**Kick-off: table tennis robot that hangs on the end of the table**

Our customer sells sports gear online to home players and small clubs. They want a ball launcher that hangs on the table's end, serves balls to one player, catches the returns and uses them again. It is a mid-priced product, 10,000 a year. It travels by parcel, and most returns in this trade come from jams and from broken parts that stick out.

**Fits**
- Standard table, 2,740 x 1,525 mm, top 12 to 25 mm thick.
- ITTF balls, 40 mm and 2.7 g; it holds 100.
- 24 V plug-in adapter, 50 W in play. Adapter, 2.4 GHz handset and catch net are bought.

**Play**
- At least 70 balls a minute, at up to 14 m/s.
- Reaches both far corners. Topspin, backspin and sidespin, all set from the handset.
- Catches returns over the table's full width and brings them back to the store by themselves.
- Holds the net open at least 1.3 m wide.

**Handling**
- One adult hangs it up: 9 kg at most, with balls.
- Stores no more than 350 mm wide.
- A stuck ball comes out without tools.
- It survives 45 N against its top, 40 N down on the outer end of whatever catches the balls, and 8 N at the net's far corner.
- Dry indoor use, in homes, garages and halls.

**Making it**
We have an assembly hall, a small machine shop and an electronics bench. Our regular suppliers cover plastics and rubber moulding, castings, sheet metal, turned and milled parts, tube and wire work, springs, printing for short runs, textiles and circuit boards.

Please come back with a layout, the drives worked out, and an honest list of what still needs testing.

# The design

## What the table and the ball ask for

I measure heights from the robot's feet and put the table top at 343 mm. Returns must run into something lower than that, while the throw starts well above the table. So the robot has to lift balls, one at a time.

- **Aim.** The pan axis sits 268 mm behind the table's end. A far corner needs atan(762 / 3,008) = 14°. I allow 20° each way.
- **Throw.** At 16 m/s a ball carries 0.5 x 0.0027 x 16² = 0.35 J.
- **Hanging.** The table pushes up on the plate with 190 N and down on the two pads under its top with 58 N each.
- **Shove.** 45 N at the head's top, 690 mm up, comes on top of that. With the head tilted fully up its top stands near 730 mm, which adds up to a fifth to the moments below.

## Choosing how to lift, throw and spin

| Question | Option | Verdict |
|---|---|---|
| Store | Above the head | Returns arrive below table level, so the player would refill it by hand |
| | **Below the table top** | Returns roll in; needs a lift |
| Lift | Belt with cups | Moving parts over some 500 mm of height |
| | **Push a queue from below** | One rotor; a dozen balls weigh only 0.3 N |
| Throw | One wheel against a fixed pad | The ball leaves at half the rim speed: 14 m/s needs 9,700 rpm on a 55 mm wheel, and spin is always there |
| | **Two wheels** | Equal speeds give no spin, unequal ones give topspin or backspin |
| Sidespin | Third wheel | Quicker changes, but wheels reach 73 mm from the ball's centre in three directions, and the head grows wide |
| | **Roll the two-wheel head 90° each way** | Narrow head; slower changes |

## Getting 100 balls into single file

Loosely packed, 100 balls fill about 5.6 litres. The hopper offers about 5 litres above its floor's rim, and the funnel below adds the rest. The floor ends in a 46 mm wide ramp at 16°, on the feeder's sill.

The rotor has four spring fingers. At 23 rpm it offers 92 pockets a minute. I estimate 2.3 N to push the queue with friction; at 33 mm that is 0.08 N m, against the gearmotor's 0.8. The springs yield if a ball jams. Two softer springs stir the heap, and a check spring holds the queue when a pocket comes up empty.

The ball way is 43.6 mm clear, and about 42 mm where it crosses the tilt joint. It climbs through the pan axis and turns forward on a 46 mm radius.

## The throwing head

The wheels are 55 mm across and 92 mm apart, leaving a 37 mm gap, so each tread gives 1.5 mm. At 7,000 rpm the rim runs at 20 m/s. Contact lasts about 24 mm of travel: 0.35 J / 0.024 m = 15 N on average, shared by two treads. I estimate a 29 N nip and a friction of about 0.45 for 16 m/s. The motors sit in slots and can be moved 1 mm inward as treads wear. Two spring leaves hold the next ball back, so that a dipped head doesn't drop it into the wheels.

## Three aiming axes from one servo type

Each servo gives 0.5 N m in motion and 2 N m stalled. The gears pass on nine tenths.

| Axis | Gears | Available | Needed | Speed |
|---|---|---|---|---|
| Pan, ±20° | 72:18 | 1.8 N m | friction and acceleration | 94°/s |
| Tilt, −20 to +30° | 120:30 | 1.8 N m | 0.45 kg x 9.81 x 0.111 m = 0.5 N m for the head, a little more with its tube (masses estimated) | 94°/s |
| Roll, ±90° | 60:30 | 0.9 N m | friction; the head is nearly balanced | 188°/s |

A full pan sweep takes 0.43 s, less than the 0.65 s between balls at top rate. Half a turn of roll takes 0.96 s and a full tilt sweep, slowed near its ends, 20 / 30 + 30 / 94 = 0.99 s, so the feed must wait for them.

Pan runs in two 6810 bearings, because balls pass through the 50 mm spigot. A 45 N shove makes 45 x 0.219 = 9.9 N m there; over 15 mm between bearing centres that is 660 N each, well within their static rating of about 6,000 N. Roll turns on a greased plastic sleeve and tilt on two 6 mm steel pins.

## Hanging on the table's end

A ribbed plate lies on the table, and two bent arms carry pads that screw up under the top. Two 12 x 12 x 1 mm steel posts carry the overhang past the plastic, down to the hopper and skirt. With weight and shove together each post sees about 17 N m; at a drilled section of 100 mm³ that is 170 MPa, below the steel's 235. Where they leave the bracket, the arms see 58 N x 192 mm / 166 mm³ = 67 MPa in play, and twice that when shoved. 40 N on a tray's outer end is worse: one pad then holds (40 x 738 − 71 x 42) / 144 = 184 N, which makes 213 MPa before the screw holes are counted. The arms must go from S235 to S355.

## Catching and folding

Each tray slopes 4° toward the hopper, and its extension draws out 190 mm. The raised tips still lie 6 mm below the table top. The price is leverage: the load acts 651 mm from the pivot and the rest only 25 mm from it, 26 to 1. Walls round the pivot are therefore 4.2 mm thick.

The net hangs on 10 mm steel tubes. At 8 N, the slanting one bears 8 x 836 / 58 = 115 MPa, of S355's 355.

## What the main pieces are made of

At 10,000 a year moulds pay, so all housings are moulded with drafted walls, mostly about 2.5 mm thick.

| Pieces | Material | Process, and what it asks |
|---|---|---|
| Hopper, skirt, floor, cheeks, trays, column, neck, head shells, barrel | ABS | Injection moulding; ribs and cored bosses instead of thick lumps |
| Bracket, rod holder, pan ring, elbow, tilt tube, yoke, carriers, hubs, rotor, pan gears | PA6-GF30 | Injection moulding; stiff where loads pass |
| Roll gear, tilt and roll pinions, guide blocks | Acetal | Injection moulding; they slide |
| Window, channel cover | PC | Injection moulding; smoked and clear |
| Treads, arm pads | TPE | Moulded over hub or bolt, with shapes that lock |
| Net rods; arms and posts | S355; S235 tube, to become S355 for the arms | Bent or sawn, drilled, coated |
| Rod clamps | DC01, 2.5 mm | Stamped and tapped; flat, so one serves both sides |
| Springs, ball retainers | Spring wire and strip | Coiled, formed |
| Control board | FR4 | All parts on one side |

Motors, servos, bearings, ball sensor, jack, switch and fasteners are bought.

## Leads across moving joints

Leads climb the column's back, apart from the balls. Those for the neck pass a 15 mm hole beside the pan bearing. One 6 mm cable feeds both wheel motors and hangs in a slack loop from neck to head, which takes the roll. Couplers behind the ball way let the neck come off.

## Assembly and service

The neck, with head, pan ring and pan drive, is built first, then set on the column. The column goes into the hopper, where the net rods' holder is screwed to it through the wall, followed by floor, skirt with board, cheeks and trays, posts and bracket. A wheel and its motor slide out as one unit once the head is open and the motor's two screws are out. The skirt comes off with the board on it.

## Check against the brief

| Target | Verdict |
|---|---|
| Top 12 to 25 mm | Met at 12 mm; not shown at 25 mm, where 0.7 mm is left and half a degree in an arm's bend takes 1.7 mm. The arms have to hang lower, as too thick a top leaves the robot leaning |
| 100 balls | Met by volume |
| 70 balls a minute | To be tested; 92 pockets, less misses and jam reversals. Missed at about 60 if roll or tilt swings fully between balls: faster drives, or the customer has to allow it |
| 14 m/s | To be tested; depends on tread friction |
| Far corners | Met in angle; 14° needed, 20° given |
| All three spins | Met in movement; roll changes slow the feed, and setting by handset is to be tested |
| Catch 1,525 mm | Met in width, about 1,560 mm; catching and rolling back are to be tested with the net |
| Net 1.3 m wide | Met; rods spread about 1.5 m |
| 9 kg | To be weighed; planned at 7 kg, plus 0.3 kg of balls |
| 350 mm stored | Met; 318 mm |
| 24 V, 50 W | To be tested; wheels and feed 32 W, servos about 10 W |
| Stuck ball without tools | Missed in the feeder, the neck and the head, which need a screwdriver; met in the column from 215 to 425 mm up, where two thumb screws free the window. All three need an opening that works by hand before the moulds are released |
| 45 N, 40 N, 8 N loads | To be tested, once the arms are of S355; posts and rods pass by calculation |
| Dry indoor use | To be tested in a cold garage; the feed fingers are bare spring steel and need a rust-proof finish |
| Parcel carriage | To be tested, in a carton 1.2 m high; the carrier also has to accept that size |
| Middle price | Not costed; 44 moulded shapes is a lot, to be priced before release |

Weak spots that stay open:
- The trays' rests and pivots are near their limit at 50 N on the tip. They are no handles. At the 40 N asked for, each rest bears 40 x 26 / 2 = 520 N; the stress has to be worked out, and the ribs thickened if it is too high.
- The gap between head and neck closes at both ends of tilt and can pinch. The controller backs off on servo current, at an estimated 37 N. It also slows the last 10° at each end. But it lets starts pass, even there: a blocked servo that starts draws 2 A instead of 0.8 and could press on with 37 x 2 / 0.8 = 93 N. Near the ends it must ramp starts up and hold them to the same limit, which isn't in the model yet. Such a peak can still last the 50 ms that the controller takes to react. The force must be measured near both ends, starts included, before any robot goes to players; if it is higher than 37 N, the limit has to come down, at the risk of needless stops.
- Folded up, the net rods stand 1.1 m high. The carton is therefore 1.2 m high, with about 40 mm at each end for padding, and costs more to send than a short one. If customer or carrier refuses it, the rods have to be packed loose.

The model doesn't have the openings that work by hand in feeder, neck and head yet. For the feeder, a door in the channel cover has to be worked out, between the inlet and the window's hatch, clear of the springs and firm enough for heap and queue. For the neck, it is a way to the bend past the shells, the tilt servo and the leads; for the head, one past shells and wheel carriers.

design.py (build123d, millimetres) builds the pieces and their assembly, and ends with product, the parts list, where each made piece names the folder of its shop programs. Part 1 of 4:

FILE: design.py
"""Table-edge table tennis robot: hopper, feeder, pan, tilt and roll axes, two throwing wheels, folding trays and net rods."""

import functools
import math

from build123d import *


# Mouldings
WALL, DRAFT, DEEP_DRAFT = 2.5, 1.0, 0.6
PILOT, CLEAR, WELL = 2.3, 3.2, 6.4  # for ST2.9 screws
BIG_PILOT, BIG_CLEAR, BIG_WELL = 2.7, 3.9, 7.6  # for ST3.5 screws
LUG_SEAT = 3.5  # from a seam to the head of the screw that closes it
INSERT_D, INSERT_L = 4, 4  # M3 heat-set insert
THUMB_D, THUMB_H, THUMB_L = 9, 10, 8  # M3 thumb screw
BALL_D = 40  # ITTF ball
BORE = 43.6  # ball way

# Hopper and skirt
HOPPER_X, HOPPER_FRONT, HOPPER_REAR, HOPPER_WALL = 143, -140, 153, 2.8
FRONT_R, REAR_R = 62, 45
BAY_X, BAY_REAR = 53, 203  # bay for the column
BAY_GRIP_X, BAY_RIBS, BAY_RIB_FOOT = 43.8, (140, 162, 182), 190  # its rim and ribs close on the column
FOOT_Z, SEAM_Z, LEDGE_Z, RIM_Z = 1.5, 67, 207, 250
RIM_Y, RIM_BAY_X = 122, 49.5
SKIRT_TAPER, ARCH_R, ARCH_LEAN, ARCH_BEVEL, PLINTH, PLINTH_R = 2, 55, 27, 6, 100, 36
SIDE_ARCH, FRONT_ARCH = (-94, 105, 47), (-84, 84, 47)  # from, to, height
FOOT_PADS = [(s * x, y) for s in (-1, 1) for x, y in ((104, -113), (110, 127))]
BADGE_W, BADGE_H, BADGE_Z = 68, 22, 145
JACK_AT, SWITCH_AT, LAMP_AT = (72, 95), (93, 95), (82, 116)  # in the rear wall
FLOOR_RIM_Z, FLOOR_LOW_Z, FLOOR_POST_Z, FLOOR_GAP = 170, 63, 176, 4.3
FLOOR_SUMP, SUMP_SLOPE = (-58, -12, 56.5, 102), 16  # a ramp under the stirring springs, down to the sill of the feeder's inlet
FLOOR_NOTCH = (-94, 46, 96.5)  # round the feeder
FLOOR_POSTS = [(s * x, y) for s in (-1, 1) for x, y in ((80, -128), (101, 136))]
FLOOR_LEGS = [(s * 120, y) for s in (-1, 1) for y in (-35, 45)]
LEG_TIP_Z = SEAM_Z + 12
HEAP_TOP, HEAP_HALF, HEAP_FRONT, HEAP_PITCH = (-62, 35, 275), 97, -79, 40.4  # the loose balls in the hopper, drawn as a regular heap
BOARD_AT, BOARD_W, BOARD_L, BOARD_T = (10, 40, 15), 150, 100, 1.6
BOARD_HOLES = [(x, y) for x in (-70, 0, 70) for y in (-45, 45)]
BOARD_PLUGS = {"power": (65, 30), "feed": (52, 43), "wheels": (-38, 43), "pan": (34, 43), "tilt": (12, 43), "roll": (-12, 43), "counter": (-58, 43), "lamp": (60, -43)}

# Cheeks and trays
CHEEK_T, CHEEK_R = 22, 14
CHEEK_WALL, CHEEK_RIB = 3.3, 2.3  # of the front cheeks
FRONT_CHEEK, REAR_CHEEK = (72, 156, 333), (57, 159, 326)  # inner x, outer x, top
FRONT_CHEEK_SCREWS, REAR_CHEEK_SCREWS = [[(x, z) for x in (inner, 113) for z in (216, 240)] for inner in (81, 67)]
REST_X0, REST_X1, REST_T, REST_STEPS = 143, FRONT_CHEEK[1], 3.3, [(100, 251), (107, 237)]  # each step: its tip along y, its foot
PIVOT_X, PIVOT_Z, TRUNNION_D, TRUNNION_END, PIVOT_NUT_Y = 131, 273, 9.4, 116.5, 133
TRAY_SLOPE, TRAY_FOLDED = 4, 95  # folded, a tray leans past centre on its stop
TRAY_START, TRAY_END, TRAY_Y, TRAY_FLANGE_Y, FLANGE_START = -13, 396, 121.6, 132, 63
TRAY_BOTTOM, TRAY_ROOT_TOP, TRAY_TOP = -11, 11, 16.5
TRAY_ROOT_WALL, TRAY_HEEL = 4.2, (9, 26)  # the wall round the pivot, and the square corner that stands on the rest
SLIDE_END, SLIDE_Y, SLIDE_FLANGE_Y, SLIDE_WALL, SLIDE_PLAY = 461, 118.8, 126, 2, 0.2
SLIDE_TRAVEL = 190  # opens the trays to 1560, for a 1525 table
SLIDE_BOTTOM, SLIDE_TOP = TRAY_BOTTOM + WALL + SLIDE_PLAY, TRAY_TOP + SLIDE_PLAY + SLIDE_WALL
GUIDE_X, GUIDE_Y, GUIDE_L, GUIDE_PITCH, GUIDE_T = 356, 130, 70, 46, 3.2
GUIDE_TOP = SLIDE_TOP + SLIDE_PLAY + GUIDE_T
STRAP_W, STRAP_T, STRAP_SLOT, STRAP_REACH, STRAP_DROP, STRAP_TWIST = 25, 1.2, 22, 15, 44, 55

# Table mount
SHIELD_X, SHIELD_FRONT, SHIELD_TOP = 70, -146, 244
RAIL_X0, RAIL_X1, RAIL_FRONT, RAIL_TOP, RAIL_LID = 45, 65, -136.5, 346, 3
NET_EAR_X, NET_SCREW = 94, (86, 341)
PEG_X, PEG_Y = 55, -128
POST_W, POST_WALL, POST_FOOT, POST_PLAY = 12, 1, 55, 0.2  # a steel tube in each rail, from the skirt up to the bracket
POST_INSERT_L, POST_INSERT_FLANGE, POST_STUD_OUT = 14, 0.8, 6
POST_TOP, POST_SCREWS = RAIL_TOP - RAIL_LID - POST_INSERT_FLANGE, (217, 238)
POSTS = [(s * PEG_X, PEG_Y) for s in (-1, 1)]
MOUNT_SCREWS = [(x, z) for x, _ in POSTS for z in POST_SCREWS]
BRACKET_X, BRACKET_BOTTOM, BRACKET_TOP, BRACKET_PARTING = 44, 304, 350, 345
BRACKET_FRONT, BRACKET_BACK, PLATE_NOSE, PLATE_LIP = -146, -124.5, -199, 2
TABLE_Z, TABLE_T = 343, 25  # the plate lies level on the table's top; the thickest top
ARM_D, ARM_WALL, ARM_X, ARM_Y, ARM_SCREW_Z = 15, 1.2, 21, -135.3, 312
ARM_SPLAY, ARM_RISE, ARM_REACH, ARM_R = 25, 5, 192, 27
ARM_TOP, ARM_KNEE, ARM_END = 347.5, 275, 310
PAD_D, PAD_TOP, PAD_SLEEVE_D = 31, 348, 21
PAD_H, PAD_TRAVEL = PAD_TOP - ARM_END - 1, PAD_TOP - TABLE_Z + TABLE_T
PAD_STUD_Z, PAD_STUD_L = 5.5, 40  # from the pad's face to the underside of the stud's head; its length

# Net rods
ROD_D, ROD_WALL, ROD_Y, ROD_R = 10, 1, 197, 35
UPRIGHT_X, UPRIGHT_FOOT, UPRIGHT_SCREW_Z = 89, 212, 220  # foot and screw
UPRIGHT_PATH = [(218, -30), (37, 32.4), (425, 65), (200, 0)]  # straight, then bend forward
SLANT_PIVOT, SLANT_ANGLE, SLANT_TAIL = (112, 237), 42.7, 12
SLANT_PATH = [(70, 2), (777, 96), (215, 0)]
HOLDER_X, HOLDER_Y, HOLDER_DEPTH, HOLDER_T, HOLDER_Z0, HOLDER_Z1 = 152, ROD_Y + ROD_D / 2, 20, 3, 207, 276
HOLDER_TAB_X, HOLDER_TAB_Z, HOLDER_RIB = 41, 76, 2  # its spine runs down the back of the bay
CLAMP_T, CLAMP_X0, CLAMP_POST_D, CLAMP_POST_Z, SLANT_REST = 2.5, 71, 9, 266, 33  # steel plates that hold the rods to the holder
SPINE_X, SPINE_ROWS = 32, (86, 175, 236)  # holder, bay and column are screwed together near the corners of the bay, from foot to rim
HOLDER_SCREWS = [(s * SPINE_X, z) for s in (-1, 1) for z in SPINE_ROWS]
HOLDER_PILOT_L = 14  # from the back of the column; it leaves room behind the screws' tips

# Column; y is measured from the pan axis
PAN_Y = 122
COLUMN_R, COLUMN_FOOT, COLUMN_TOP, COLUMN_BACK = 43, 200, 469.5, 59
BACK_SEAM, BULGE_Y, BULGE_TOP, BULGE_R = 45, 76, 421, 15
BACK_FOOT, BACK_RELIEF = 76, 52  # the back runs down past the gearmotor to the foot of the bay
COLUMN_SEAM = [(BACK_RELIEF, 40), (BACK_RELIEF, 156), (BACK_SEAM, 174), (BACK_SEAM, 365, 120), (54, 420, 30), (54, 480)]
WINDOW_EDGE, WINDOW_TOP, WINDOW_ARCH = 7, 435, (53, 69)
RECESS_X, RECESS_BACK, RECESS_H, WINDOW_SCREW = 34, 3, 28, (-9, 316)  # a thumb screw in a flat on each side holds the window
WINDOW_SEAT = RECESS_X - WALL - 0.05
HATCH_Z0, HATCH_Z1, HATCH_RAIL_X = 215, 425, 4  # the ball way is open here when the window is off
STACK_SCREWS = [(s * SPINE_X, z) for s in (-1, 1) for z in (255, 345)]
TAB_Y, TAB_T = 8, 3
COLLAR_R, COLLAR_BACK, COLLAR_Z0, COLLAR_Z1, COLLAR_HOLE = 50, 65, 455, 472, (11, 463)
RING_R, RING_BACK, RING_TOP = 46.5, 62, 482
RING_FRONT_SCREW_Z, RING_SIDE_SCREW = 448, (49, 436)
CABLE_HOLE, CABLE_HOLE_D, GROMMET_BORE = (-34, 30.5), 15, 9.5  # passes the plugs of the neck's leads

# Feeder
ROTOR_X, ROTOR_Z, ROTOR_R, ROTOR_T, ROTOR_HUB, ROTOR_TURN = -33, 122, 51, 9, 11, 45
CHAMBER_AT, CHAMBER_R = (ROTOR_X - 1, ROTOR_Z - 3), 56.5  # widest at the sill, where a ball needs room to enter between two fingers
FINGER_D, FINGER_WIRE, FINGER_GRIP, FINGER_PEG, FINGER_ANGLES = 8, 1.6, 5, 21, range(0, 360, 90)
CHANNEL_TOP, ENTRY_HUB_D = 445, 26
ENTRY_START, ENTRY_END, ENTRY_KNEE = 110, 315, 21  # the angles of the inlet's edges; the closing one starts beside the hub
COVER_SCREWS = [(CHAMBER_AT[0] + s * 45, 71.5) for s in (-1, 1)]
GEARMOTOR_Y, GEARMOTOR_SHAFT, GEARMOTOR_HOLES = 27.3, 18.5, [(x, z) for x in (-9, 24) for z in (-9, 9)]  # JGY-370 worm gearmotor
ROTOR_SEAT = GEARMOTOR_Y - GEARMOTOR_SHAFT
STIRRER_R, STIRRER_D, STIRRER_WIRE, STIRRER_L, STIRRER_Y = 6, 7, 1.2, 54, -29
STIRRER_LEAN, STIRRER_GRIP, STIRRER_PEG, ROTOR_BOSS_D = 25, 4, 7, 10.5
CHECK_AT, CHECK_WIRE, CHECK_COIL_R, CHECK_LEG, CHECK_TAIL, CHECK_LEAN = (39, 105), 0.7, 3.6, 65, 14, 26
CHECK_TURN, CHECK_PITCH, CHECK_PRELOAD, CHECK_Y = 720 - CHECK_LEAN, 0.8, 20, 0.5
CHECK_POST, CHECK_PEG, CHECK_SLOT, CHECK_STOP_Z = 6, 3, 3, 128
COUNTER_AT, COUNTER_PITCH, COUNTER_T = (-32, 380), 9.5, 6.4  # reflective sensor

# Gears, servos and bearings
MODULE, BACKLASH, GEAR_W = 1, 0.15, 7
PAN_TEETH, PAN_PINION, TILT_TEETH, ROLL_TEETH, PINION = 72, 18, 120, 60, 30
SERVO_L, SERVO_W, SERVO_H, SERVO_OFFSET = 40, 20, 37, 10  # standard-size servo with a 25-tooth spline
EAR_Z, EAR_T, EAR_HOLES = -10, 2.5, [(10 + x, y) for x in (-24, 24) for y in (-5, 5)]
COUPLER_L, RISER_Y, COUPLER_Z = 22, 60, 335  # the neck's leads are plugged in behind the ball way
RISERS = {"counter": -23, "wheels": -14, "roll": -6, "tilt": 0, "pan": 6}
SPLINE_TOP, PINION_Z, PINION_SEAT = 6.5, 4.5, 8.5
BEARING_D, BEARING_OD, BEARING_W = 50, 65, 7  # 6810
LOW_BEARING_Z, SECTOR_Z, CLIP_T, CLIP_GROOVE = 460, 450, 2, 47  # DIN 471 circlip for a 50 shaft
SECTOR_SLIT, SECTOR_LUG, SECTOR_SCREW = 1.5, 3, (31.5, 4)  # the sector's hub clamps the spigot
PAN_SERVO_Y = math.sqrt((MODULE * (PAN_TEETH + PAN_PINION) / 2) ** 2 - SERVO_OFFSET**2)
PAN_SERVO_Z = SECTOR_Z - PINION_Z
PAN_RANGE, TILT_RANGE, ROLL_RANGE = 20, (-20, 30), 90  # from straight ahead, level and upright
PAN_STOP, PAN_STOP_R, RING_TAB_X = 25, 38, 3

# Neck; y is measured from the pan axis
TILT_Y, TILT_Z, TILT = -40, 584, 7.5
SPIGOT_END, SPIGOT_D, SHOULDER_D, TUBE_D = 446, BEARING_D - 0.1, 53, 49
ELBOW_R = -TILT_Y / (1 - math.sin(math.radians(TILT)))
ELBOW_Z = TILT_Z - ELBOW_R * math.cos(math.radians(TILT))
LUG_R, LUG_X, PIN_D, PIN_L, PIN_X = 9, 31, 6, 16, 23.5
FORK_X, TILT_SERVO_ANGLE = 32, 15
TILT_CENTRES = MODULE * (TILT_TEETH + PINION) / 2
TILT_SERVO = (TILT_Y + TILT_CENTRES * math.cos(math.radians(TILT_SERVO_ANGLE)), TILT_Z + TILT_CENTRES * math.sin(math.radians(TILT_SERVO_ANGLE)))
TILT_SERVO_X = FORK_X - PINION_Z
SERVO_RIB, SERVO_RIB_H, SERVO_RIB_FEET = 1.8, 17, [(-9, 578), (0, 566), (15, 526)]  # ribs tie the tilt servo's posts to the elbow's tube
ELBOW_SCREWS = [(-31, 524), (33, 552), (8, 597)]
CLIP_AT, CLIP_SCREW_Z, HEAD_CABLE_D = (34, -8, 500), 509.5, 6  # holds the head's cable to the elbow
FRAME_SCREWS, FRAME_X = [(-9, 522), (32, 525), (24, 582)], 34  # the last only on the left, clear of the tilt sector
NECK_SCREWS = [(-41, 505), (-10, 668), (106, 634)]
# front z, rear z, front y, rear y, half width, front radius, rear radius, lean of the wall
NECK_CHIN = [(486, 486, -52, 74, 52, 50, 20, 0), (497, 510, -57, 76, 52.5, 44, 20, -15), (508, 535, -65.5, 86, 54.3, 28, 19, -25), (517, 558, -75, 105, 57, 10, 18, -15)]
NECK_CROWN = [(638, 624, -75, 118, 57, 10, 18, 0), (654, 636, -74, 117.5, 54.5, 10, 18, 20), (667, 646, -71, 115, 46, 10, 18, 45), (676, 653, -66, 110, 33, 10, 17, 68), (680, 656, -60, 103, 16, 9, 12, 88)]
MOUTH_X, MOUTH_Z0, MOUTH_Z1, SLOT_X, SLOT_Z = 49.6, 512.5, 676.5, 6, 489

# Tilt tube and head; distances run forward (-y) from the tilt axis
TUBE_START, THRUST_D, THRUST_T, JOURNAL_END, GROOVE_END, TUBE_END = 11.5, 28.4, 2.6, 66, 70, 74
JOURNAL_D0, JOURNAL_D1, JOURNAL_PLAY, GROOVE_D, SLEEVE_D = 51.2, 50.5, 0.3, 47.6, 56.6
ROLL_SERVO_D = THRUST_D + THRUST_T - PINION_Z
ROLL_SERVO_U = math.sqrt((MODULE * (ROLL_TEETH + PINION) / 2) ** 2 - SERVO_OFFSET**2)
TILT_SCREWS = [(-19, -31), (-10, 60)]
TONGUE_X, TONGUE_END, TONGUE_SLOT = 4.5, 0.3, 10.5  # carries the roof of the ball way across the tilt joint
LIP_SLOPE, LIP_SCOOP_D = 20, 41.6  # relief in the floor of the elbow's mouth
HEAD_D, HEAD_WALL = 111, 2.3
# x, half length, half height, fullness, lean of the wall
HEAD_RIM = [(0, 52, 92, 2.6, 0), (9, 51.7, 91.3, 2.6, 7), (18, 51.1, 89.1, 2.5, 17), (26, 50.2, 85.3, 2.4, 29), (32, 49.2, 80.8, 2.3, 39), (36.5, 48.2, 76.2, 2.25, 46), (40, 47.3, 71.8, 2.2, 50)]
HEAD_SIDE = [(40, 46.4, 70.8, 2.2, 50), (45.5, 42, 63.8, 2.15, 52), (51, 35.8, 55.3, 2.1, 58), (54, 30.5, 48.8, 2.05, 64)]
BARREL_BACK, BARREL_START, BARREL_END, BARREL_X, BARREL_UP, BARREL_DOWN, BARREL_SCREW = 30.4, 41, 70, 48, 66, 55, 50
BARREL_GAP = 1.6  # to the rolling head: wider than a seam, for the play of the bearing and the scatter of the mouldings
BULKHEAD, BULKHEAD_T, BULKHEAD_D, YOKE_ARM, YOKE_LIP = 39.6, 2, 64, 6, 3  # the roll gears are shut in between the yoke and this wall of the barrel
HEAD_BACK, HEAD_NECK_END, HEAD_NECK_R = 64.5, 80, 48.5
HEAD_SCREW_U, HEAD_SIDE_SCREW, CARRIER_BOSS_X, YOKE_X = 85.5, 71, 39.5, 43
DISC_A, DISC_B, DISC_INSIDE, DISC_FLOOR, DISC_RIM, DISC_DOME, DISC_SCREW = 28, 46, 49.05, 51, 54.3, 7.5, 13
VENT_GROUPS = [(0, -30), (0, 30), *((d, u) for d in (-13, 13) for u in (-15.5, 15.5))]
MUZZLE_D, MUZZLE_BACK, MUZZLE_FLANGE, MUZZLE_FACE, MUZZLE_TICKS = 69, 153.5, 156.4, 165, 60
STRIP_U0, STRIP_U1, STRIP_W, STRIP_POINT = 38, 84, 5.6, 5
HEAD_CABLE, BUSH_D, BUSH_L = (79, -70), 9, 15  # forward and up to the flange of the cable's bush
WHEEL_D, WHEEL_W, WHEEL_U, WHEEL_HUB_D, WHEEL_ROOM = 55, 14, 46, 43, 58  # leaves a 37 gap
WHEEL_TAKE_UP = 1  # each motor can be moved in so far in its slots as the tread wears
HUB_WEB, HUB_RIM_W, HUB_RIM_T, TREAD_BORE, TREAD_KEYS, TREAD_KEY_D = 2.4, 9, 2, 31, 12, 2.6  # the tread closes round the rim, through the web
MOTOR_X, MOTOR_D, MOTOR_L, MOTOR_SHAFT, MOTOR_HOLES = 11.2, 27.7, 32.6, 2.3, 16  # RS-365 motor
WHEEL_BORE, WHEEL_SEAT, HUB_END = MOTOR_SHAFT - 0.02, 5.5, 8  # reamed, and pressed onto the knurl until the shaft meets its floor
CARRIER_START, CARRIER_SHIFT, CARRIER_SCREWS = 42, 2.5, [(-73, 35), (-144.5, 29)]
RETAINER_W, RETAINER_T, RETAINER_R, RETAINER_PATH = 8, 0.4, 2.7, [(12, 24), (29.5, -58), (7, 0)]  # the leaves that hold the next ball
RETAINER_X, RETAINER_ROOT, RETAINER_HOLE, RETAINER_HOLE_D, RETAINER_SLOT = 30.5, 141, 4, 2.4, (90, 121)
RETAINER_SCREW = (RETAINER_HOLE - RETAINER_ROOT, 0)

AXES = {"x": Vector(1, 0, 0), "y": Vector(0, 1, 0), "z": Vector(0, 0, 1)}


def slope(degrees):
    return math.tan(math.radians(degrees))


def polar(r, degrees, centre=(0, 0)):
    return centre[0] + r * math.cos(math.radians(degrees)), centre[1] + r * math.sin(math.radians(degrees))


def level(axis, w):
    """The sketch plane square to an axis at w. Its coordinates are (y, z), (x, z) or (x, y)."""
    return {"x": Plane.YZ.offset(w), "y": Plane.XZ.offset(-w), "z": Plane.XY.offset(w)}[axis]


def line_of(corners, closed=True):
    """A wire through corners (u, v) or (u, v, radius)."""
    spots, turns = [Vector(c[0], c[1]) for c in corners], []
    for k, (corner, p) in enumerate(zip(corners, spots)):
        if len(corner) < 3 or not corner[2]:
            turns.append((p, None, p))
            continue
        a, b = (spots[k - 1] - p).normalized(), (spots[(k + 1) % len(spots)] - p).normalized()
        half = math.radians(a.get_angle(b)) / 2
        run = corner[2] / math.tan(half)
        turns.append((p + a * run, p + (a + b).normalized() * (corner[2] / math.sin(half) - corner[2]), p + b * run))
    edges = []
    for k, (start, middle, end) in enumerate(turns):
        if middle is not None:
            edges.append(Edge.make_three_point_arc(start, middle, end))
        if closed or k + 1 < len(turns):
            edges.append(Edge.make_line(end, turns[(k + 1) % len(turns)][0]))
    return Wire(edges)


def outline(corners):
    return Face(line_of(corners))


def both_sides(half):
    return half + [(-c[0], *c[1:]) for c in reversed(half)]


def oblong(u0, u1, v0, v1, r=0):
    return outline([(u0, v0, r), (u1, v0, r), (u1, v1, r), (u0, v1, r)])


def slotted(at, d, run):
    """A hole of d at a place, drawn out by run toward -v."""
    u, v, r = *at, d / 2
    ends = [Edge.make_three_point_arc((u - r, w), (u, w + s * r), (u + r, w)) for s, w in ((1, v), (-1, v - run))]
    return Face(Wire([*ends, *[Edge.make_line((u + s * r, v), (u + s * r, v - run)) for s in (-1, 1)]]))


def hexagon(at, flats):
    return outline([polar(flats / math.sqrt(3), 60 * k, at) for k in range(6)])


def prism(axis, profile, start, end, draft=DRAFT):
    """The profile drawn at start and extruded to end, narrowing by the draft."""
    face, run = profile.moved(level(axis, start).location), AXES[axis] * (end - start)
    face = face if face.normal_at().dot(run) > 0 else -face
    return Solid.extrude_taper(face, run, draft) if draft else Solid.extrude(face, run)


def block(x0, x1, y0, y1, z0, z1):
    return prism("z", oblong(x0, x1, y0, y1), z0, z1, 0)


def peg(axis, at, d, root, tip, draft=DEEP_DRAFT):
    """A boss or a cored hole from root to tip, d across at its tip."""
    plane = Plane(level(axis, root).from_local_coords(at), z_dir=AXES[axis] * (tip - root))
    length = abs(tip - root)
    return Solid.make_cone(d / 2 + length * slope(draft), d / 2, length, plane) if draft else Solid.make_cylinder(d / 2, length, plane)


def pin(axis, at, d, start, end):
    return peg(axis, at, d, start, end, 0)


def pilot(axis, at, d, mouth, floor):
    """A cored hole for a thread-forming screw, d across at its mouth."""
    return peg(axis, at, d - 2 * abs(floor - mouth) * slope(DEEP_DRAFT), mouth, floor)


def turned(axis, corners):
    """The profile (radius, place along the axis) revolved about "z", or about "y" with places measured forward."""
    solid = Solid.revolve(outline(corners).moved(Plane.XZ.location), 360, Axis.Z).rotate(Axis.Z, 180)
    return solid.rotate(Axis.X, 90) if axis == "y" else solid


def join(*solids):
    add(list(solids))


def cut(*solids):
    add(list(solids), mode=Mode.SUBTRACT)


def keep(solid):
    add(solid, mode=Mode.INTERSECT)


def common(a, b):
    return Compound(a.intersect(b).solids())


def handed(side):
    """Pieces are drawn for the right side; the left one is the mirror image."""
    if side < 0:
        mirror(about=Plane.YZ, mode=Mode.REPLACE)


def lug_core(at, takes_thread):
    return pilot("x", at, PILOT, -1.5, 8) if takes_thread else peg("x", at, 5.1, -1, 1.5, 3)


def lug_holes(at, takes_thread):
    """Finishes a boss on a seam at x = 0: a spigot with a pilot hole on one half, its socket and a clearance hole on the other."""
    if takes_thread:
        join(peg("x", at, 4.8, 0, -1.4, 3))
    else:
        cut(pin("x", at, CLEAR, 0, LUG_SEAT + 1))
    cut(lug_core(at, takes_thread))


def gear_outline(teeth, first, count=None, inner=()):
    """Involute teeth, 20 degrees, the first one centred at an angle; a sector is closed through the inner corners."""
    pitch = MODULE * teeth / 2
    base, root, tip = pitch * math.cos(math.radians(20)), pitch - 1.25 * MODULE, pitch + MODULE
    involute = lambda r: math.degrees(math.tan(a := math.acos(min(base / r, 1))) - a)
    half = lambda r: math.degrees((math.pi * MODULE - BACKLASH) / 4 / pitch) + involute(pitch) - involute(r)
    low, edges, last = max(base, root), [], None
    for k in range(count or teeth):
        spot = lambda r, side: Vector(*polar(r, first + k * 360 / teeth + side * half(r)))
        if last is None:
            start = spot(root, -1)
        else:
            edges.append(Edge.make_line(last, spot(root, -1)))
        if low > root + 0.3:
            edges += [Edge.make_line(spot(root, s), spot(low, s)) for s in (-1, 1)]
        else:
            low = root
        edges += [Edge.make_three_point_arc(spot(low, s), spot(pitch, s), spot(tip, s)) for s in (-1, 1)]
        edges.append(Edge.make_line(spot(tip, -1), spot(tip, 1)))
        last = spot(root, 1)
    corners = [last, *(Vector(*c) for c in inner), start]
    return Face(Wire(edges + [Edge.make_line(a, b) for a, b in zip(corners, corners[1:])]))


def spline_outline():
    """Servo spline, 25 teeth on 5.9."""
    return outline([polar(2.95 if k % 2 else 2.65, k * 360 / 50) for k in range(50)])


# ---------------------------------------------------------------- base


def hopper_plan(inset):
    x, rear = HOPPER_X - inset, HOPPER_REAR - inset
    return outline(both_sides([(x, HOPPER_FRONT + inset, FRONT_R - inset), (x, rear, REAR_R - inset), (BAY_X - inset, rear, 4 + inset), (BAY_X - inset, BAY_REAR - inset, 14 - inset)]))


def wall_lean(z):
    """How far the hopper's wall has drawn in at a height."""
    return (z - SEAM_Z) * slope(DEEP_DRAFT)


def arch(axis, sizes, grow):
    start, end, top = sizes
    side, lean = grow / math.cos(math.radians(ARCH_LEAN)), slope(ARCH_LEAN)
    inward = (top + grow) * lean - side
    corners = [(start - side - 10 * lean, -10), (end + side + 10 * lean, -10), (end - inward, top + grow, ARCH_R + grow), (start + inward, top + grow, ARCH_R + grow)]
    return prism(axis, outline(corners), -300, 300, 0)


def skirt_body(inset):
    """The tub, with an arched and bevelled scallop between the feet at the front and on both sides."""
    pocket = lambda *sides: prism("z", oblong(*sides, PLINTH_R + inset), 0, SEAM_Z, 5)
    (y0, y1, _), (x0, x1, _), near = SIDE_ARCH, FRONT_ARCH, PLINTH - inset
    sides = [common(arch("x", SIDE_ARCH, inset), pocket(*span, y0 - inset - 2, y1 + inset + 2)) for span in ((near, 250), (-250, -near))]
    front = common(arch("y", FRONT_ARCH, inset), pocket(x0 - inset - 2, x1 + inset + 2, -250, -near))
    tub = prism("z", hopper_plan(inset), SEAM_Z, FOOT_Z + inset, SKIRT_TAPER)
    wall = Shell(tub.faces().sort_by(Axis.Z)[1:-1])
    on_wall = lambda edges: [edge for edge in edges if wall.distance_to(edge @ 0.5) < 0.01 and edge.bounding_box().max.Z < SEAM_Z - 1]
    body = (tub - [*sides, front]).solid()
    body = body.chamfer(ARCH_BEVEL - 0.6 * inset, None, on_wall(body.edges() - body.faces().sort_by(Axis.Z)[0].edges()))
    return body.fillet(3.6 - inset, on_wall(body.faces().sort_by(Axis.Z)[0].edges()))


def skirt_wells():
    return [peg("z", at, BIG_WELL, SIDE_ARCH[2] - 1, SEAM_Z - WALL) for at in FLOOR_LEGS]


def round_post(at, gap):
    """The outline of a post of the table mount, with a gap all round."""
    half = POST_W / 2 + gap
    return oblong(at[0] - half, at[0] + half, at[1] - half, at[1] + half)


def post_socket(at):
    """Takes the foot of a post; it stands on the front arch and is tied to the wall."""
    x, y = at
    half, low = POST_W / 2 + POST_PLAY + WALL, POST_FOOT - 20
    walls = prism("z", oblong(x - half - 0.3, x + half + 0.3, HOPPER_FRONT - 2, y + half + 0.3), low, SEAM_Z, DEEP_DRAFT)
    return common(walls - prism("z", round_post(at, POST_PLAY), SEAM_Z, low, DEEP_DRAFT), skirt_body(1.5))


def make_skirt():
    deck, bottom = SIDE_ARCH[2] + 1, FOOT_Z + 1
    board = [(BOARD_AT[0] + x, BOARD_AT[1] + y) for x, y in BOARD_HOLES]
    with BuildPart() as skirt:
        join(skirt_body(0))
        cut(skirt_body(HOPPER_WALL))
        # sockets for the posts of the table mount, and the lip that locates the hopper
        join(*[post_socket(at) for at in POSTS])
        join(prism("z", hopper_plan(1.5), SEAM_Z, SEAM_Z + 2.5, 0) - prism("z", hopper_plan(HOPPER_WALL), SEAM_Z, SEAM_Z + 2.5, 0))
        # the skirt is screwed on from below, and comes off with the board
        join(*[peg("z", at, 12, deck, SEAM_Z) for at in FLOOR_LEGS], *[peg("z", at, 6.5, bottom, BOARD_AT[2]) for at in board])
        cut(*skirt_wells(), *[pin("z", at, BIG_CLEAR, deck, SEAM_Z) for at in FLOOR_LEGS], *[pilot("z", at, PILOT, BOARD_AT[2], bottom + 2) for at in board])
    return skirt.part


def rim_inside(z):
    """The inside of the flat walls above the ledge."""
    return RIM_Y - HOPPER_WALL + (RIM_Z - z) * slope(DEEP_DRAFT)


def hopper_body(inset):
    """The tub, set back above the ledge where cheeks and mount plate sit."""
    body = prism("z", hopper_plan(inset), SEAM_Z, RIM_Z, DEEP_DRAFT)
    y, x, draft = RIM_Y - inset, RIM_BAY_X - inset, DEEP_DRAFT if inset else 0
    steps = [oblong(-200, 200, -200, -y), oblong(x, 200, y, 250), oblong(-200, -x, y, 250)]
    return body - [prism("z", step, RIM_Z, LEDGE_Z - inset, draft) for step in steps]


def hopper_holes(side):
    """Holes along y through the front (-1) or the rear (1) wall."""
    cheek = FRONT_CHEEK_SCREWS if side < 0 else REAR_CHEEK_SCREWS
    spots = [(s * x, z) for s in (-1, 1) for x, z in cheek] + (MOUNT_SCREWS if side < 0 else [])
    holes = [pin("y", at, BIG_CLEAR, side * (RIM_Y - 4), side * 220) for at in spots]
    if side > 0:
        x, z = SWITCH_AT
        holes += [pin("y", at, BIG_CLEAR, BAY_REAR - 6, 220) for at in HOLDER_SCREWS]
        holes += [pin("y", JACK_AT, 8.2, HOPPER_REAR - 4, 220), pin("y", LAMP_AT, 5.1, HOPPER_REAR - 5, 220), block(x - 6.5, x + 6.5, HOPPER_REAR - 4, 220, z - 9.6, z + 9.6)]
    return holes


def ledge_holes():
    """The posts of the table mount pass down through the ledge, and bear on it."""
    return [prism("z", round_post((x, y - 0.05), 0.05), LEDGE_Z - 5, LEDGE_Z, 0) for x, y in POSTS]


def bay_ribs():
    """A flange that stiffens the rim of the bay round the column's back, and ribs under it."""
    rear, start = PAN_Y + BULGE_Y + 0.1, RIM_Y - HOPPER_WALL + 1
    flange = prism("z", oblong(1 - RIM_BAY_X, RIM_BAY_X - 1, start, rear), RIM_Z, RIM_Z - HOPPER_WALL, 0)
    ribs = [prism("z", oblong(s * BAY_GRIP_X, s * (RIM_BAY_X + 3), y - 1.3, y + 1.3), RIM_Z - 1, BAY_RIB_FOOT, DEEP_DRAFT) for s in (-1, 1) for y in BAY_RIBS]
    column = prism("z", outline(both_sides([(BAY_GRIP_X - 0.05, start - 5), (BAY_GRIP_X - 0.05, rear + 1, BULGE_R + 1)])), RIM_Z - 5, RIM_Z, 0)
    return [common(solid, hopper_body(1)) for solid in [flange - column, *ribs]]


def make_hopper():
    with BuildPart() as hopper:
        join(hopper_body(0))
        cut(hopper_body(HOPPER_WALL), prism("z", hopper_plan(1.3), SEAM_Z, SEAM_Z + 2.7, 0))
        # posts for the floor, and the ribs of the bay
        join(*[peg("z", at, 7.5, LEDGE_Z - 1, FLOOR_POST_Z) for at in FLOOR_POSTS], *bay_ribs())
        cut(*[pilot("z", at, BIG_PILOT, FLOOR_POST_Z, LEDGE_Z) for at in FLOOR_POSTS])
        cut(*hopper_holes(-1), *hopper_holes(1), *ledge_holes())
    return hopper.part


def floor_rim(inset):
    inset += FLOOR_GAP
    return outline(both_sides([(HOPPER_X - inset, HOPPER_FRONT + inset, FRONT_R - inset), (HOPPER_X - inset, HOPPER_REAR - inset, REAR_R - inset)]))


def floor_funnel(depth):
    """The funnel that lies depth under the rolling face; at 2 it is the underside."""
    x0, x1, y0, y1 = FLOOR_SUMP
    ramp = Pos(0, FLOOR_NOTCH[2], FLOOR_LOW_Z - 1.2 * depth) * Rot(-SUMP_SLOPE, 0, 0) * Pos(0, -FLOOR_NOTCH[2], 0)
    sump = oblong(x0 - depth, x1 + depth, y0 - depth, y1 + depth, 4 + depth).moved(ramp)
    rim = floor_rim(2 - depth).moved(Pos(0, 0, FLOOR_RIM_Z - depth))
    return Solid.make_loft([sump.outer_wire(), rim.outer_wire()], ruled=True)


def floor_leg_wells():
    return [peg("z", at, BIG_WELL, FLOOR_RIM_Z + 1, LEG_TIP_Z + WALL) for at in FLOOR_LEGS]


def floor_post_wells():
    return [peg("z", at, BIG_WELL, 120, FLOOR_POST_Z - WALL) for at in FLOOR_POSTS]


def make_floor():
    x0, x1, y = FLOOR_NOTCH
    with BuildPart() as floor:
        join(floor_funnel(2), prism("z", floor_rim(0), FLOOR_RIM_Z - 2, FLOOR_RIM_Z, 0))
        join(*[peg("z", at, 11.5, FLOOR_RIM_Z - 3, LEG_TIP_Z) for at in FLOOR_LEGS], *[peg("z", at, 7.5, LEG_TIP_Z, SEAM_Z) for at in FLOOR_LEGS])
        cut(floor_funnel(0))
        for at in FLOOR_POSTS:
            post = peg("z", at, 11.5, 120, FLOOR_POST_Z)
            join(post - (block(-200, 200, -200, 200, 100, FLOOR_RIM_Z - 1) - floor_funnel(1)))
        cut(*floor_leg_wells(), *floor_post_wells())
        cut(*[pilot("z", at, BIG_PILOT, SEAM_Z, LEG_TIP_Z) for at in FLOOR_LEGS], *[pin("z", at, BIG_CLEAR, FLOOR_RIM_Z, FLOOR_POST_Z) for at in FLOOR_POSTS])
        cut(*[prism("z", round_post((x, y - 1), 2), FLOOR_RIM_Z + 1, FLOOR_RIM_Z - 20, 0) for x, y in POSTS])
        cut(prism("z", oblong(x0, x1, y, 200, 3), FLOOR_LOW_Z - 10, FLOOR_RIM_Z + 1, 0))
    return floor.part


def make_badge():
    with BuildPart() as badge:
        with BuildSketch():
            RectangleRounded(BADGE_W, BADGE_H, 4)
        extrude(amount=2.2, taper=5)
        with BuildSketch(Plane.XY.offset(2.2)):
            RectangleRounded(BADGE_W - 4, BADGE_H - 4, 2.5)
        extrude(amount=-0.6, taper=20, mode=Mode.SUBTRACT)
    return badge.part


def make_board():
    with BuildPart() as board:
        with BuildSketch():
            Rectangle(BOARD_W, BOARD_L)
            with Locations(*BOARD_HOLES):
                Circle(CLEAR / 2, mode=Mode.SUBTRACT)
        extrude(amount=BOARD_T)
    return board.part


# ---------------------------------------------------------------- cheeks and trays


def cheek_body(sizes, back, inset):
    """A box that is closed toward the front and open at the back."""
    x0, x1, top = sizes
    corners = [(x0 + inset, LEDGE_Z + inset, 3 - inset), (x1 - inset, LEDGE_Z + inset, 3 - inset), (x1 - inset, top - inset, CHEEK_R - inset), (x0 + inset, top - inset, 3 - inset)]
    box = prism("y", outline([c if c[2] > 1 else c[:2] for c in corners]), back, back - CHEEK_T + inset)
    return box.fillet(max(2 - inset, 0.8), box.faces().sort_by(Axis.Y)[0].edges())


def cheek_ribs(face, end):
    """In the rear cheek, the upright rib and the level one through the pivot carry the pull of the open tray."""
    x0, x1, top = REAR_CHEEK
    ribs = [prism("y", oblong(x0 + 1.2, x1 - 1.2, z - 0.9, z + 0.9), face, end, DEEP_DRAFT) for z in (252, PIVOT_Z, 300)]
    return ribs + [prism("y", oblong(PIVOT_X - 1.2, PIVOT_X + 1.2, LEDGE_Z + 1.2, top - 1.2), face, end, DEEP_DRAFT)]


def cheek_truss(face):
    """The front cheek is loaded at its open back, so slanting ribs tie the tray's pivot and rest to the screws' bosses."""
    a, b, c, d = FRONT_CHEEK_SCREWS
    pivot, wall = (PIVOT_X, PIVOT_Z), REST_X1 - CHEEK_WALL + 0.6
    shelf, foot = (REST_X0 + 2, PIVOT_Z + TRAY_BOTTOM - 1), (REST_X0 + 1.3, d[1])
    members = [*[(pivot, end) for end in (shelf, b, d, (PIVOT_X, FRONT_CHEEK[2] - 1.2), (FRONT_CHEEK[0] + 1.2, PIVOT_Z), (wall, PIVOT_Z))], (shelf, d), ((wall, d[1]), d), (foot, c), (a, b), (a, c), (a, d), (b, d), (c, d)]
    return [prism("y", rib_outline(*ends, CHEEK_RIB), face, -RIM_Y - 0.2, DEEP_DRAFT) for ends in members]


def tray_rest(root):
    """The stepped block on which the open tray lies: a shelf on two webs, the outer one right under its loaded edge. It bears 50 N on the tray's tip."""
    lift = (abs(root) - TRAY_Y + 3) * slope(DEEP_DRAFT)  # makes up for the draft where the tray lies
    under = lambda x: PIVOT_Z + TRAY_BOTTOM / math.cos(math.radians(TRAY_SLOPE)) + (x - PIVOT_X) * slope(TRAY_SLOPE) + lift
    x0, x1, side, solids = REST_X0, REST_X1 + lift - 0.15, math.copysign(1, root), []
    for tip, foot in REST_STEPS:
        arch = [(x0, foot), (x0 + 2.6, foot), (x0 + 2.6, under(x0) - REST_T, 1), (x1 - REST_T, under(x1) - REST_T, 1), (x1 - REST_T, foot), (x1, foot), (x1, under(x1)), (x0, under(x0))]
        solids.append(prism("y", outline(arch), root, side * tip, DEEP_DRAFT))
    return solids


def front_cheek_well():
    front = -RIM_Y - CHEEK_T
    return peg("y", (PIVOT_X, PIVOT_Z), 11, front - 1, front + 3.5) + prism("y", hexagon((PIVOT_X, PIVOT_Z), 8.3), front, -PIVOT_NUT_Y, DEEP_DRAFT)


def fold_stop(root):
    """A tee with its face along the rim of the folded tray; its web runs on to the cheek's inner wall."""
    lift = (abs(root) - TRAY_Y) * slope(DEEP_DRAFT)  # makes up for the draft where the tray bears
    on_rim = lambda along, off: polar(TRAY_ROOT_TOP + off, TRAY_FOLDED + 90, polar(along, TRAY_FOLDED, (PIVOT_X, PIVOT_Z)))
    face = outline([on_rim(42, -lift), on_rim(54, -lift), on_rim(54, 2.8), on_rim(42, 2.8)])
    x, z = on_rim(48, 1)
    return [prism("y", profile, root, 5 - RIM_Y, DEEP_DRAFT) for profile in (face, oblong(FRONT_CHEEK[0] + 4, x, z - 1.2, z + 1.2))] + [prism("y", oblong(FRONT_CHEEK[0] + 1.2, x, z - 1, z + 1), root, -RIM_Y - 2, DEEP_DRAFT)]


def make_front_cheek(side):
    inside, pivot = -RIM_Y - CHEEK_T + 1.5, (PIVOT_X, PIVOT_Z)
    with BuildPart() as cheek:
        join(cheek_body(FRONT_CHEEK, -RIM_Y, 0))
        cut(cheek_body(FRONT_CHEEK, -RIM_Y, CHEEK_WALL))
        join(*cheek_truss(inside))
        join(peg("y", pivot, 15, inside, -PIVOT_NUT_Y + WALL), peg("y", pivot, 13, inside, -RIM_Y), pin("y", pivot, TRUNNION_D, -RIM_Y, -TRUNNION_END))
        join(*[peg("y", at, 7.5, inside, -RIM_Y) for at in FRONT_CHEEK_SCREWS])
        join(*[common(step, cheek_body(FRONT_CHEEK, -RIM_Y, 1) + block(0, 200, -RIM_Y, 0, LEDGE_Z, PIVOT_Z)) for step in tray_rest(inside)])
        # stop for the folded tray
        join(*fold_stop(inside))
        cut(front_cheek_well(), peg("y", pivot, 5.2, -TRUNNION_END, -PIVOT_NUT_Y), *[pilot("y", at, BIG_PILOT, -RIM_Y, inside + 1) for at in FRONT_CHEEK_SCREWS])
        handed(side)
    return cheek.part


def rear_cheek_holes():
    return [peg("y", (PIVOT_X, PIVOT_Z), 5.2, TRUNNION_END, PIVOT_NUT_Y), *[pilot("y", at, BIG_PILOT, RIM_Y, RIM_Y + 13) for at in REAR_CHEEK_SCREWS]]


def make_rear_cheek(side):
    inside, back, pivot = RIM_Y + 1.5, RIM_Y + CHEEK_T, (PIVOT_X, PIVOT_Z)
    with BuildPart() as cheek:
        join(cheek_body(REAR_CHEEK, back, 0))
        cut(cheek_body(REAR_CHEEK, back, WALL))
        join(*cheek_ribs(inside, PIVOT_NUT_Y - 1))
        join(pin("y", pivot, TRUNNION_D, RIM_Y, TRUNNION_END))
        join(*[peg("y", at, 7.5, inside, RIM_Y + 13) for at in REAR_CHEEK_SCREWS], *tray_rest(inside))
        # a socket that keeps the pivot's nut from turning
        join(peg("y", pivot, 13.5, inside, PIVOT_NUT_Y + 5))
        cut(*rear_cheek_holes(), prism("y", hexagon(pivot, 8.3), PIVOT_NUT_Y + 5, PIVOT_NUT_Y, DEEP_DRAFT))
        handed(side)
    return cheek.part


def trough(half, bottom, top, inset, start, end):
    """The channel of a tray, open upward, with drafted sides."""
    lean = (top - bottom) * slope(DRAFT)
    return prism("x", outline(both_sides([(half - inset - lean, bottom + inset, 4.5 - inset), (half - inset, top)])), start, end, 0)


def make_tray():
    bosses = [(GUIDE_X + dx * GUIDE_PITCH / 2, s * GUIDE_Y) for dx in (-1, 1) for s in (-1, 1)]
    with BuildPart() as tray:
        join(trough(TRAY_Y, TRAY_BOTTOM, TRAY_TOP, 0, TRAY_START, TRAY_END))
        join(block(FLANGE_START, TRAY_END, -TRAY_FLANGE_Y, TRAY_FLANGE_Y, TRAY_TOP - WALL, TRAY_TOP))
        join(*[peg("z", at, 8.6, TRAY_TOP, TRAY_TOP - 12) for at in bosses])
        # heels under the walls, which stand on the rests
        heel = TRAY_Y - (TRAY_TOP - TRAY_BOTTOM - 5) * slope(DRAFT) - 0.1
        join(*[prism("z", oblong(*TRAY_HEEL, s * (heel - 7), s * heel), TRAY_BOTTOM + 5, TRAY_BOTTOM) for s in (-1, 1)])
        cut(trough(TRAY_Y + WALL - TRAY_ROOT_WALL, TRAY_BOTTOM, TRAY_TOP, WALL, TRAY_START, FLANGE_START), trough(TRAY_Y, TRAY_BOTTOM, TRAY_TOP, WALL, FLANGE_START, TRAY_END))
        cut(block(TRAY_START, FLANGE_START, -150, 150, TRAY_ROOT_TOP, 30))
        # ribs that stop the extension
        join(*[block(FLANGE_START - WALL, FLANGE_START, s * (TRAY_Y - 5), s * (TRAY_Y - 1.5), TRAY_BOTTOM + 2, TRAY_ROOT_TOP) for s in (-1, 1)])
        cut(pin("y", (0, 0), TRUNNION_D + 0.4, -150, 150), *[pin("z", at, 3.3, 0, TRAY_TOP) for at in bosses])
    return tray.part


def flange_slots():
    """For the ties of the side nets."""
    return [prism("z", oblong(x - 9, x + 9, s * (SLIDE_Y + 1.5), s * (SLIDE_Y + 4.5), 1.4), SLIDE_TOP - SLIDE_WALL, SLIDE_TOP, 0) for s in (-1, 1) for x in (FLANGE_START + 48, SLIDE_END - 28)]

def make_extension():
    floor, stop = SLIDE_BOTTOM + SLIDE_WALL, GUIDE_X - GUIDE_L / 2 - SLIDE_TRAVEL
    with BuildPart() as extension:
        join(trough(SLIDE_Y, SLIDE_BOTTOM, SLIDE_TOP, 0, FLANGE_START, SLIDE_END))
        join(prism("z", oblong(FLANGE_START, SLIDE_END, -SLIDE_FLANGE_Y, SLIDE_FLANGE_Y, 4), SLIDE_TOP - SLIDE_WALL, SLIDE_TOP, 0))
        cut(trough(SLIDE_Y, SLIDE_BOTTOM, SLIDE_TOP, SLIDE_WALL, FLANGE_START, SLIDE_END))
        # lugs that stop at the guide blocks
        join(*[block(stop - 8, stop, s * (SLIDE_FLANGE_Y - 5), s * (SLIDE_FLANGE_Y - 2), SLIDE_TOP, SLIDE_TOP + 1.6) for s in (-1, 1)])
        join(prism("z", oblong(SLIDE_END - 75, SLIDE_END - 26, -36, -33, 1), floor, floor + 1.5))
        with BuildSketch(Plane.XY.offset(SLIDE_BOTTOM)):
            with Locations((SLIDE_END - STRAP_SLOT, 0)):
                SlotOverall(STRAP_W + 6, 4, rotation=90)
            with Locations(*[(SLIDE_END - 8, s * 92) for s in (-1, 1)]):
                SlotOverall(24, 4, rotation=90)
            with Locations(*[(SLIDE_END, s * 109) for s in (-1, 1)]):
                RectangleRounded(8, 7, 1)
        extrude(amount=SLIDE_WALL, mode=Mode.SUBTRACT)
        cut(*flange_slots())
    return extension.part


def make_guide_block():
    """Its origin lies on the tray's flange, midway between the screws; +y is outward."""
    half, top, lip = GUIDE_L / 2, GUIDE_TOP - TRAY_TOP, GUIDE_TOP - GUIDE_T - TRAY_TOP
    screws = [(s * GUIDE_PITCH / 2, 0) for s in (-1, 1)]
    with BuildPart() as guide:
        join(prism("z", oblong(-half, half, -17, 8, 2.5), lip, top, 0))
        fillet(guide.faces().sort_by(Axis.Z)[-1].edges(), 1)
        edge, end = TRAY_FLANGE_Y - GUIDE_Y + 0.3, half - 0.3
        apron = both_sides([(end - 2.4, 4.9), (end - 2.4, edge), (end, edge), (end, 7.8, 2)])  # it turns in at both ends
        join(prism("z", outline(apron), lip, -12), prism("z", oblong(-11, 11, -12, 4, 2), top, top + 3.5, 8))
        join(*[peg("z", at, 7.4, lip, 0, 0) for at in screws])
        cut(prism("z", oblong(-8.5, 8.5, -9.5, 1.5, 1), lip, top + 1, 3), *[pin("z", at, 4.5, 0, top) for at in screws])
        cut(*[peg("z", at, 4.5, top, top - 1.9, 45) for at in screws])
    return guide.part


def make_strap():
    """25 mm webbing, sewn in a loop through the extension's slot; its origin is on the floor's tip."""
    low, seam = -SLIDE_WALL - STRAP_T, -6
    loop = line_of([(-STRAP_SLOT, low, 1), (-STRAP_SLOT, 5, 4), (0, 22, 8), (STRAP_REACH, 18, 8), (STRAP_REACH, low, 1)])
    tail = [oblong(-STRAP_T / 2, STRAP_T / 2, -STRAP_W / 2, STRAP_W / 2).outer_wire().moved(Pos(STRAP_REACH, 0, z) * Rot(0, 0, STRAP_TWIST * part)) for z, part in ((seam, 0), (-12, 0.3), (-20, 0.7), (-29, 0.95), (3 - STRAP_DROP, 1))]
    eye = Pos(STRAP_REACH, 0, -STRAP_DROP) * Rot(0, 0, STRAP_TWIST)
    with BuildPart() as strap:
        join(prism("y", Face(loop.offset_2d(STRAP_T / 2)), -STRAP_W / 2, STRAP_W / 2, 0))
        cut(prism("y", Face(loop.offset_2d(-STRAP_T / 2)), -STRAP_W / 2, STRAP_W / 2, 0))
        join(block(STRAP_REACH - STRAP_T / 2, STRAP_REACH + STRAP_T / 2, -STRAP_W / 2, STRAP_W / 2, seam, 0), Solid.make_loft(tail))
        join(pin("y", (0, 0), 4.2 + 2 * STRAP_T, -STRAP_W / 2 - 0.1, STRAP_W / 2 + 0.1).moved(eye))
        cut(pin("y", (0, 0), 4.2, -STRAP_W, STRAP_W).moved(eye))
    return strap.part


def make_buckle(male):
    """Half of a 25 mm side-release buckle, hanging from its bar."""
    with BuildPart() as buckle:
        join(prism("x", oblong(-17, 17, -13, 3, 2.5), -4, 4, 0))
        cut(block(-5, 5, -13, 13, -7, 4))
        join(pin("y", (0, 0), 4, -14, 14))
        if male:
            prong = [(11, -12), (14.5, -12), (14.5, -25), (17, -27), (16, -37), (11, -44), (9.5, -42), (12, -28)]
            join(*[prism("x", outline([(s * y, z) for y, z in prong]), -3, 3, 0) for s in (-1, 1)], prism("x", oblong(-5, 5, -43, -11, 2), -3, 3, 0))
        else:
            join(prism("x", oblong(-18, 18, -45, -10, 3), -5, 5, 0))
            cut(block(-3.2, 3.2, -16, 16, -46, -13), *[pin("x", (s * 20, -27), 17, -6, 6) for s in (-1, 1)])
    return buckle.part


# ---------------------------------------------------------------- table mount and net rods


def mount_body(inset):
    """The shield and the two rails, all open toward the hopper."""
    x, lean = SHIELD_X - inset, (-RIM_Y - RAIL_FRONT) * slope(DRAFT)
    shield = prism("y", outline(both_sides([(x, LEDGE_Z + inset, 16 - inset), (x, SHIELD_TOP - inset)])), -RIM_Y, SHIELD_FRONT + inset)
    rail = [(RAIL_X0 + inset, -RIM_Y), (RAIL_X1 - inset, -RIM_Y), (RAIL_X1 - inset - lean, RAIL_FRONT + inset), (RAIL_X0 + inset + lean, RAIL_FRONT + inset)]
    return shield + [prism("z", outline([(s * u, v) for u, v in rail]), SHIELD_TOP - 6, RAIL_TOP - RAIL_LID * inset / WALL, 0) for s in (-1, 1)]


def mount_slots():
    """Open to the back: for the studs at the top, and for the posts at the bottom."""
    studs = [prism("z", oblong(x - 3.2, x + 3.2, y - 3.2, -100, 3.1), RAIL_TOP - 4, RAIL_TOP, 0) for x, y in POSTS]
    return studs + [prism("y", oblong(x - POST_W / 2 - 0.4, x + POST_W / 2 + 0.4, LEDGE_Z - 1, LEDGE_Z + 6), -RIM_Y, y - POST_W / 2 - 0.1, DEEP_DRAFT) for x, y in POSTS]


def make_mount_plate():
    sheet, ear = -RIM_Y - WALL, FRONT_CHEEK[2] + 1
    plate = both_sides([(SHIELD_X - 0.5, SHIELD_TOP - 1), (SHIELD_X - 0.5, ear), (NET_EAR_X, ear, 2), (NET_EAR_X, RAIL_TOP, 2)])
    net = [(s * NET_SCREW[0], NET_SCREW[1]) for s in (-1, 1)]
    walls = [s * x for s in (-1, 1) for x in (RAIL_X0 + WALL / 2, RAIL_X1 - WALL / 2)]  # the rails run on through the shield as ribs
    with BuildPart() as mount:
        join(mount_body(0), prism("y", outline(plate), -RIM_Y, sheet, 0))
        cut(mount_body(WALL))
        cut(prism("x", outline([(-RIM_Y - WALL, RAIL_TOP), (SHIELD_FRONT, RAIL_TOP), (SHIELD_FRONT, RAIL_TOP + (SHIELD_FRONT + RIM_Y + WALL) * slope(DEEP_DRAFT))]), -100, 100, 0))
        join(*[prism("y", oblong(x - 1, x + 1, SHIELD_TOP - 1, BRACKET_BOTTOM - 1), sheet, sheet - 5) for x in (-36, -4, 4, 36)])
        join(*[common(prism("y", oblong(x - 0.9, x + 0.9, LEDGE_Z, SHIELD_TOP - 1.2), SHIELD_FRONT + 1.5, -RIM_Y, DEEP_DRAFT), mount_body(1)) for x in (0, *walls)])
        join(*[peg("y", at, 7.5, SHIELD_FRONT + 1.5, PEG_Y - POST_W / 2) for at in MOUNT_SCREWS], *[peg("y", at, 8.6, -RIM_Y, -RIM_Y + 8) for at in net])
        cut(*[pilot("y", at, BIG_PILOT, PEG_Y - POST_W / 2, SHIELD_FRONT + WALL) for at in MOUNT_SCREWS], *[pin("y", at, 3.3, sheet, -RIM_Y + 8) for at in net])
        # ribs behind the bracket's heel, ribs that centre the posts in the rails, and slots for the studs
        join(*[prism("y", oblong(-RAIL_X0 - WALL + 0.3, RAIL_X0 + WALL - 0.3, z - 1, z + 1), -RIM_Y, -RIM_Y + 10, DEEP_DRAFT) for z in (BRACKET_BOTTOM - 1, BRACKET_BOTTOM + 6)])
        join(*[prism("y", oblong(x + k * (POST_W / 2 + 0.1), x + k * 8.5, z - 1, z + 1), RAIL_FRONT + 1.5, -RIM_Y, DEEP_DRAFT) for x, _ in POSTS for k in (-1, 1) for z in (BRACKET_BOTTOM, POST_TOP - 6)])
        cut(*mount_slots())
    return mount.part


def make_post():
    """Carries the robot's overhang from the bracket's stud to the hopper's ledge and the skirt; its origin is the middle of its foot."""
    with BuildPart() as post:
        with BuildSketch():
            RectangleRounded(POST_W, POST_W, 1.5 * POST_WALL)
            RectangleRounded(POST_W - 2 * POST_WALL, POST_W - 2 * POST_WALL, 0.5 * POST_WALL, mode=Mode.SUBTRACT)
        extrude(amount=POST_TOP - POST_FOOT)
        cut(*[pin("y", (0, z - POST_FOOT), BIG_CLEAR, -POST_W, POST_W) for z in POST_SCREWS])
    return post.part


def bracket_room():
    return prism("z", oblong(-BRACKET_X + 3.3, BRACKET_X - 3.3, BRACKET_FRONT + 3.3, BRACKET_BACK - 3.3, 1.5), BRACKET_BOTTOM, ARM_TOP, DEEP_DRAFT)


def bracket_holes():
    return [pin("y", (s * ARM_X, ARM_SCREW_Z), BIG_CLEAR, -220, ARM_Y - 5) for s in (-1, 1)]


def bracket_grooves():
    return [prism("z", oblong(x - 4.3, x + 4.3, PLATE_NOSE + 3 + x**2 / 220, BRACKET_FRONT + 1, 2.5), BRACKET_TOP, TABLE_Z + 3.2, 2) for x in [11.5 * k for k in range(-3, 4)]]


def make_bracket():
    plan = lambda nose: outline([(0, nose - 2, 90), *both_sides([(BRACKET_X - 3, nose + 7, 7), (BRACKET_X, BRACKET_FRONT), (BRACKET_X, BRACKET_BACK)])])
    tubes = [(s * ARM_X, ARM_Y) for s in (-1, 1)]
    with BuildPart() as bracket:
        join(prism("z", plan(PLATE_NOSE), BRACKET_PARTING, BRACKET_TOP, 6), prism("z", plan(PLATE_NOSE - PLATE_LIP), BRACKET_PARTING, TABLE_Z, DEEP_DRAFT))
        join(prism("z", oblong(-BRACKET_X, BRACKET_X, BRACKET_FRONT, BRACKET_BACK), BRACKET_PARTING, BRACKET_BOTTOM, DEEP_DRAFT))
        join(prism("z", outline(both_sides([(PEG_X + 7, PEG_Y - 7, 5), (PEG_X + 7, PEG_Y + 6.5, 5), (BRACKET_X + 2, PEG_Y + 6.5), (BRACKET_X - 2, BRACKET_BACK - 1)])), RAIL_TOP, BRACKET_TOP))
        cut(bracket_room() - [peg("z", at, ARM_D + 4.8, ARM_TOP + 1, BRACKET_BOTTOM - 1) for at in tubes])
        # seven grooves between the ribs
        cut(*bracket_grooves())
        cut(*[peg("z", at, ARM_D + 0.05, BRACKET_BOTTOM, ARM_TOP, 0.55) for at in tubes], *bracket_holes())
        cut(*[pin("z", at, 6.4, RAIL_TOP, BRACKET_TOP) for at in POSTS])
    return bracket.part


def bent_path(steps, radius, heading):
    """A centre line in the y-z plane from the origin: straights, each followed by a bend that turns from +z toward -y. Gives the edges, the end and the heading there."""
    at, edges = Vector(), []
    way = lambda a: Vector(0, -math.sin(math.radians(a)), math.cos(math.radians(a)))
    for straight, bend in steps:
        edges.append(Edge.make_line(at, at := at + way(heading) * straight))
        if bend:
            chord = lambda part: way(heading + part / 2) * (2 * radius * math.sin(math.radians(abs(part)) / 2))
            edges.append(Edge.make_three_point_arc(at, at + chord(bend / 2), at + chord(bend)))
            at, heading = at + chord(bend), heading + bend
    return edges, at, way(heading)


def bent_tube(d, wall, steps, radius, heading=0):
    edges, _, _ = bent_path(steps, radius, heading)
    with BuildPart() as tube:
        with BuildSketch():
            Circle(d / 2)
            if wall:
                Circle(d / 2 - wall, mode=Mode.SUBTRACT)
        sweep(path=Wire(edges))
    return tube.part


def arm_path():
    rise = math.radians(ARM_RISE)
    run = (ARM_REACH - 2 * ARM_R) / math.cos(rise)
    return [(ARM_TOP - ARM_KNEE, -90 - ARM_RISE), (run, -90 + ARM_RISE), (ARM_END - ARM_KNEE - run * math.sin(rise), 0)]


def make_arm():
    with BuildPart() as arm:
        join(bent_tube(ARM_D, ARM_WALL, arm_path(), ARM_R, 180))
        # one screw hole for the left place and one for the right
        cut(*[pin("y", (0, ARM_SCREW_Z - ARM_TOP), 2.8, -3, -ARM_D).rotate(Axis.Z, s * ARM_SPLAY) for s in (-1, 1)])
    return arm.part
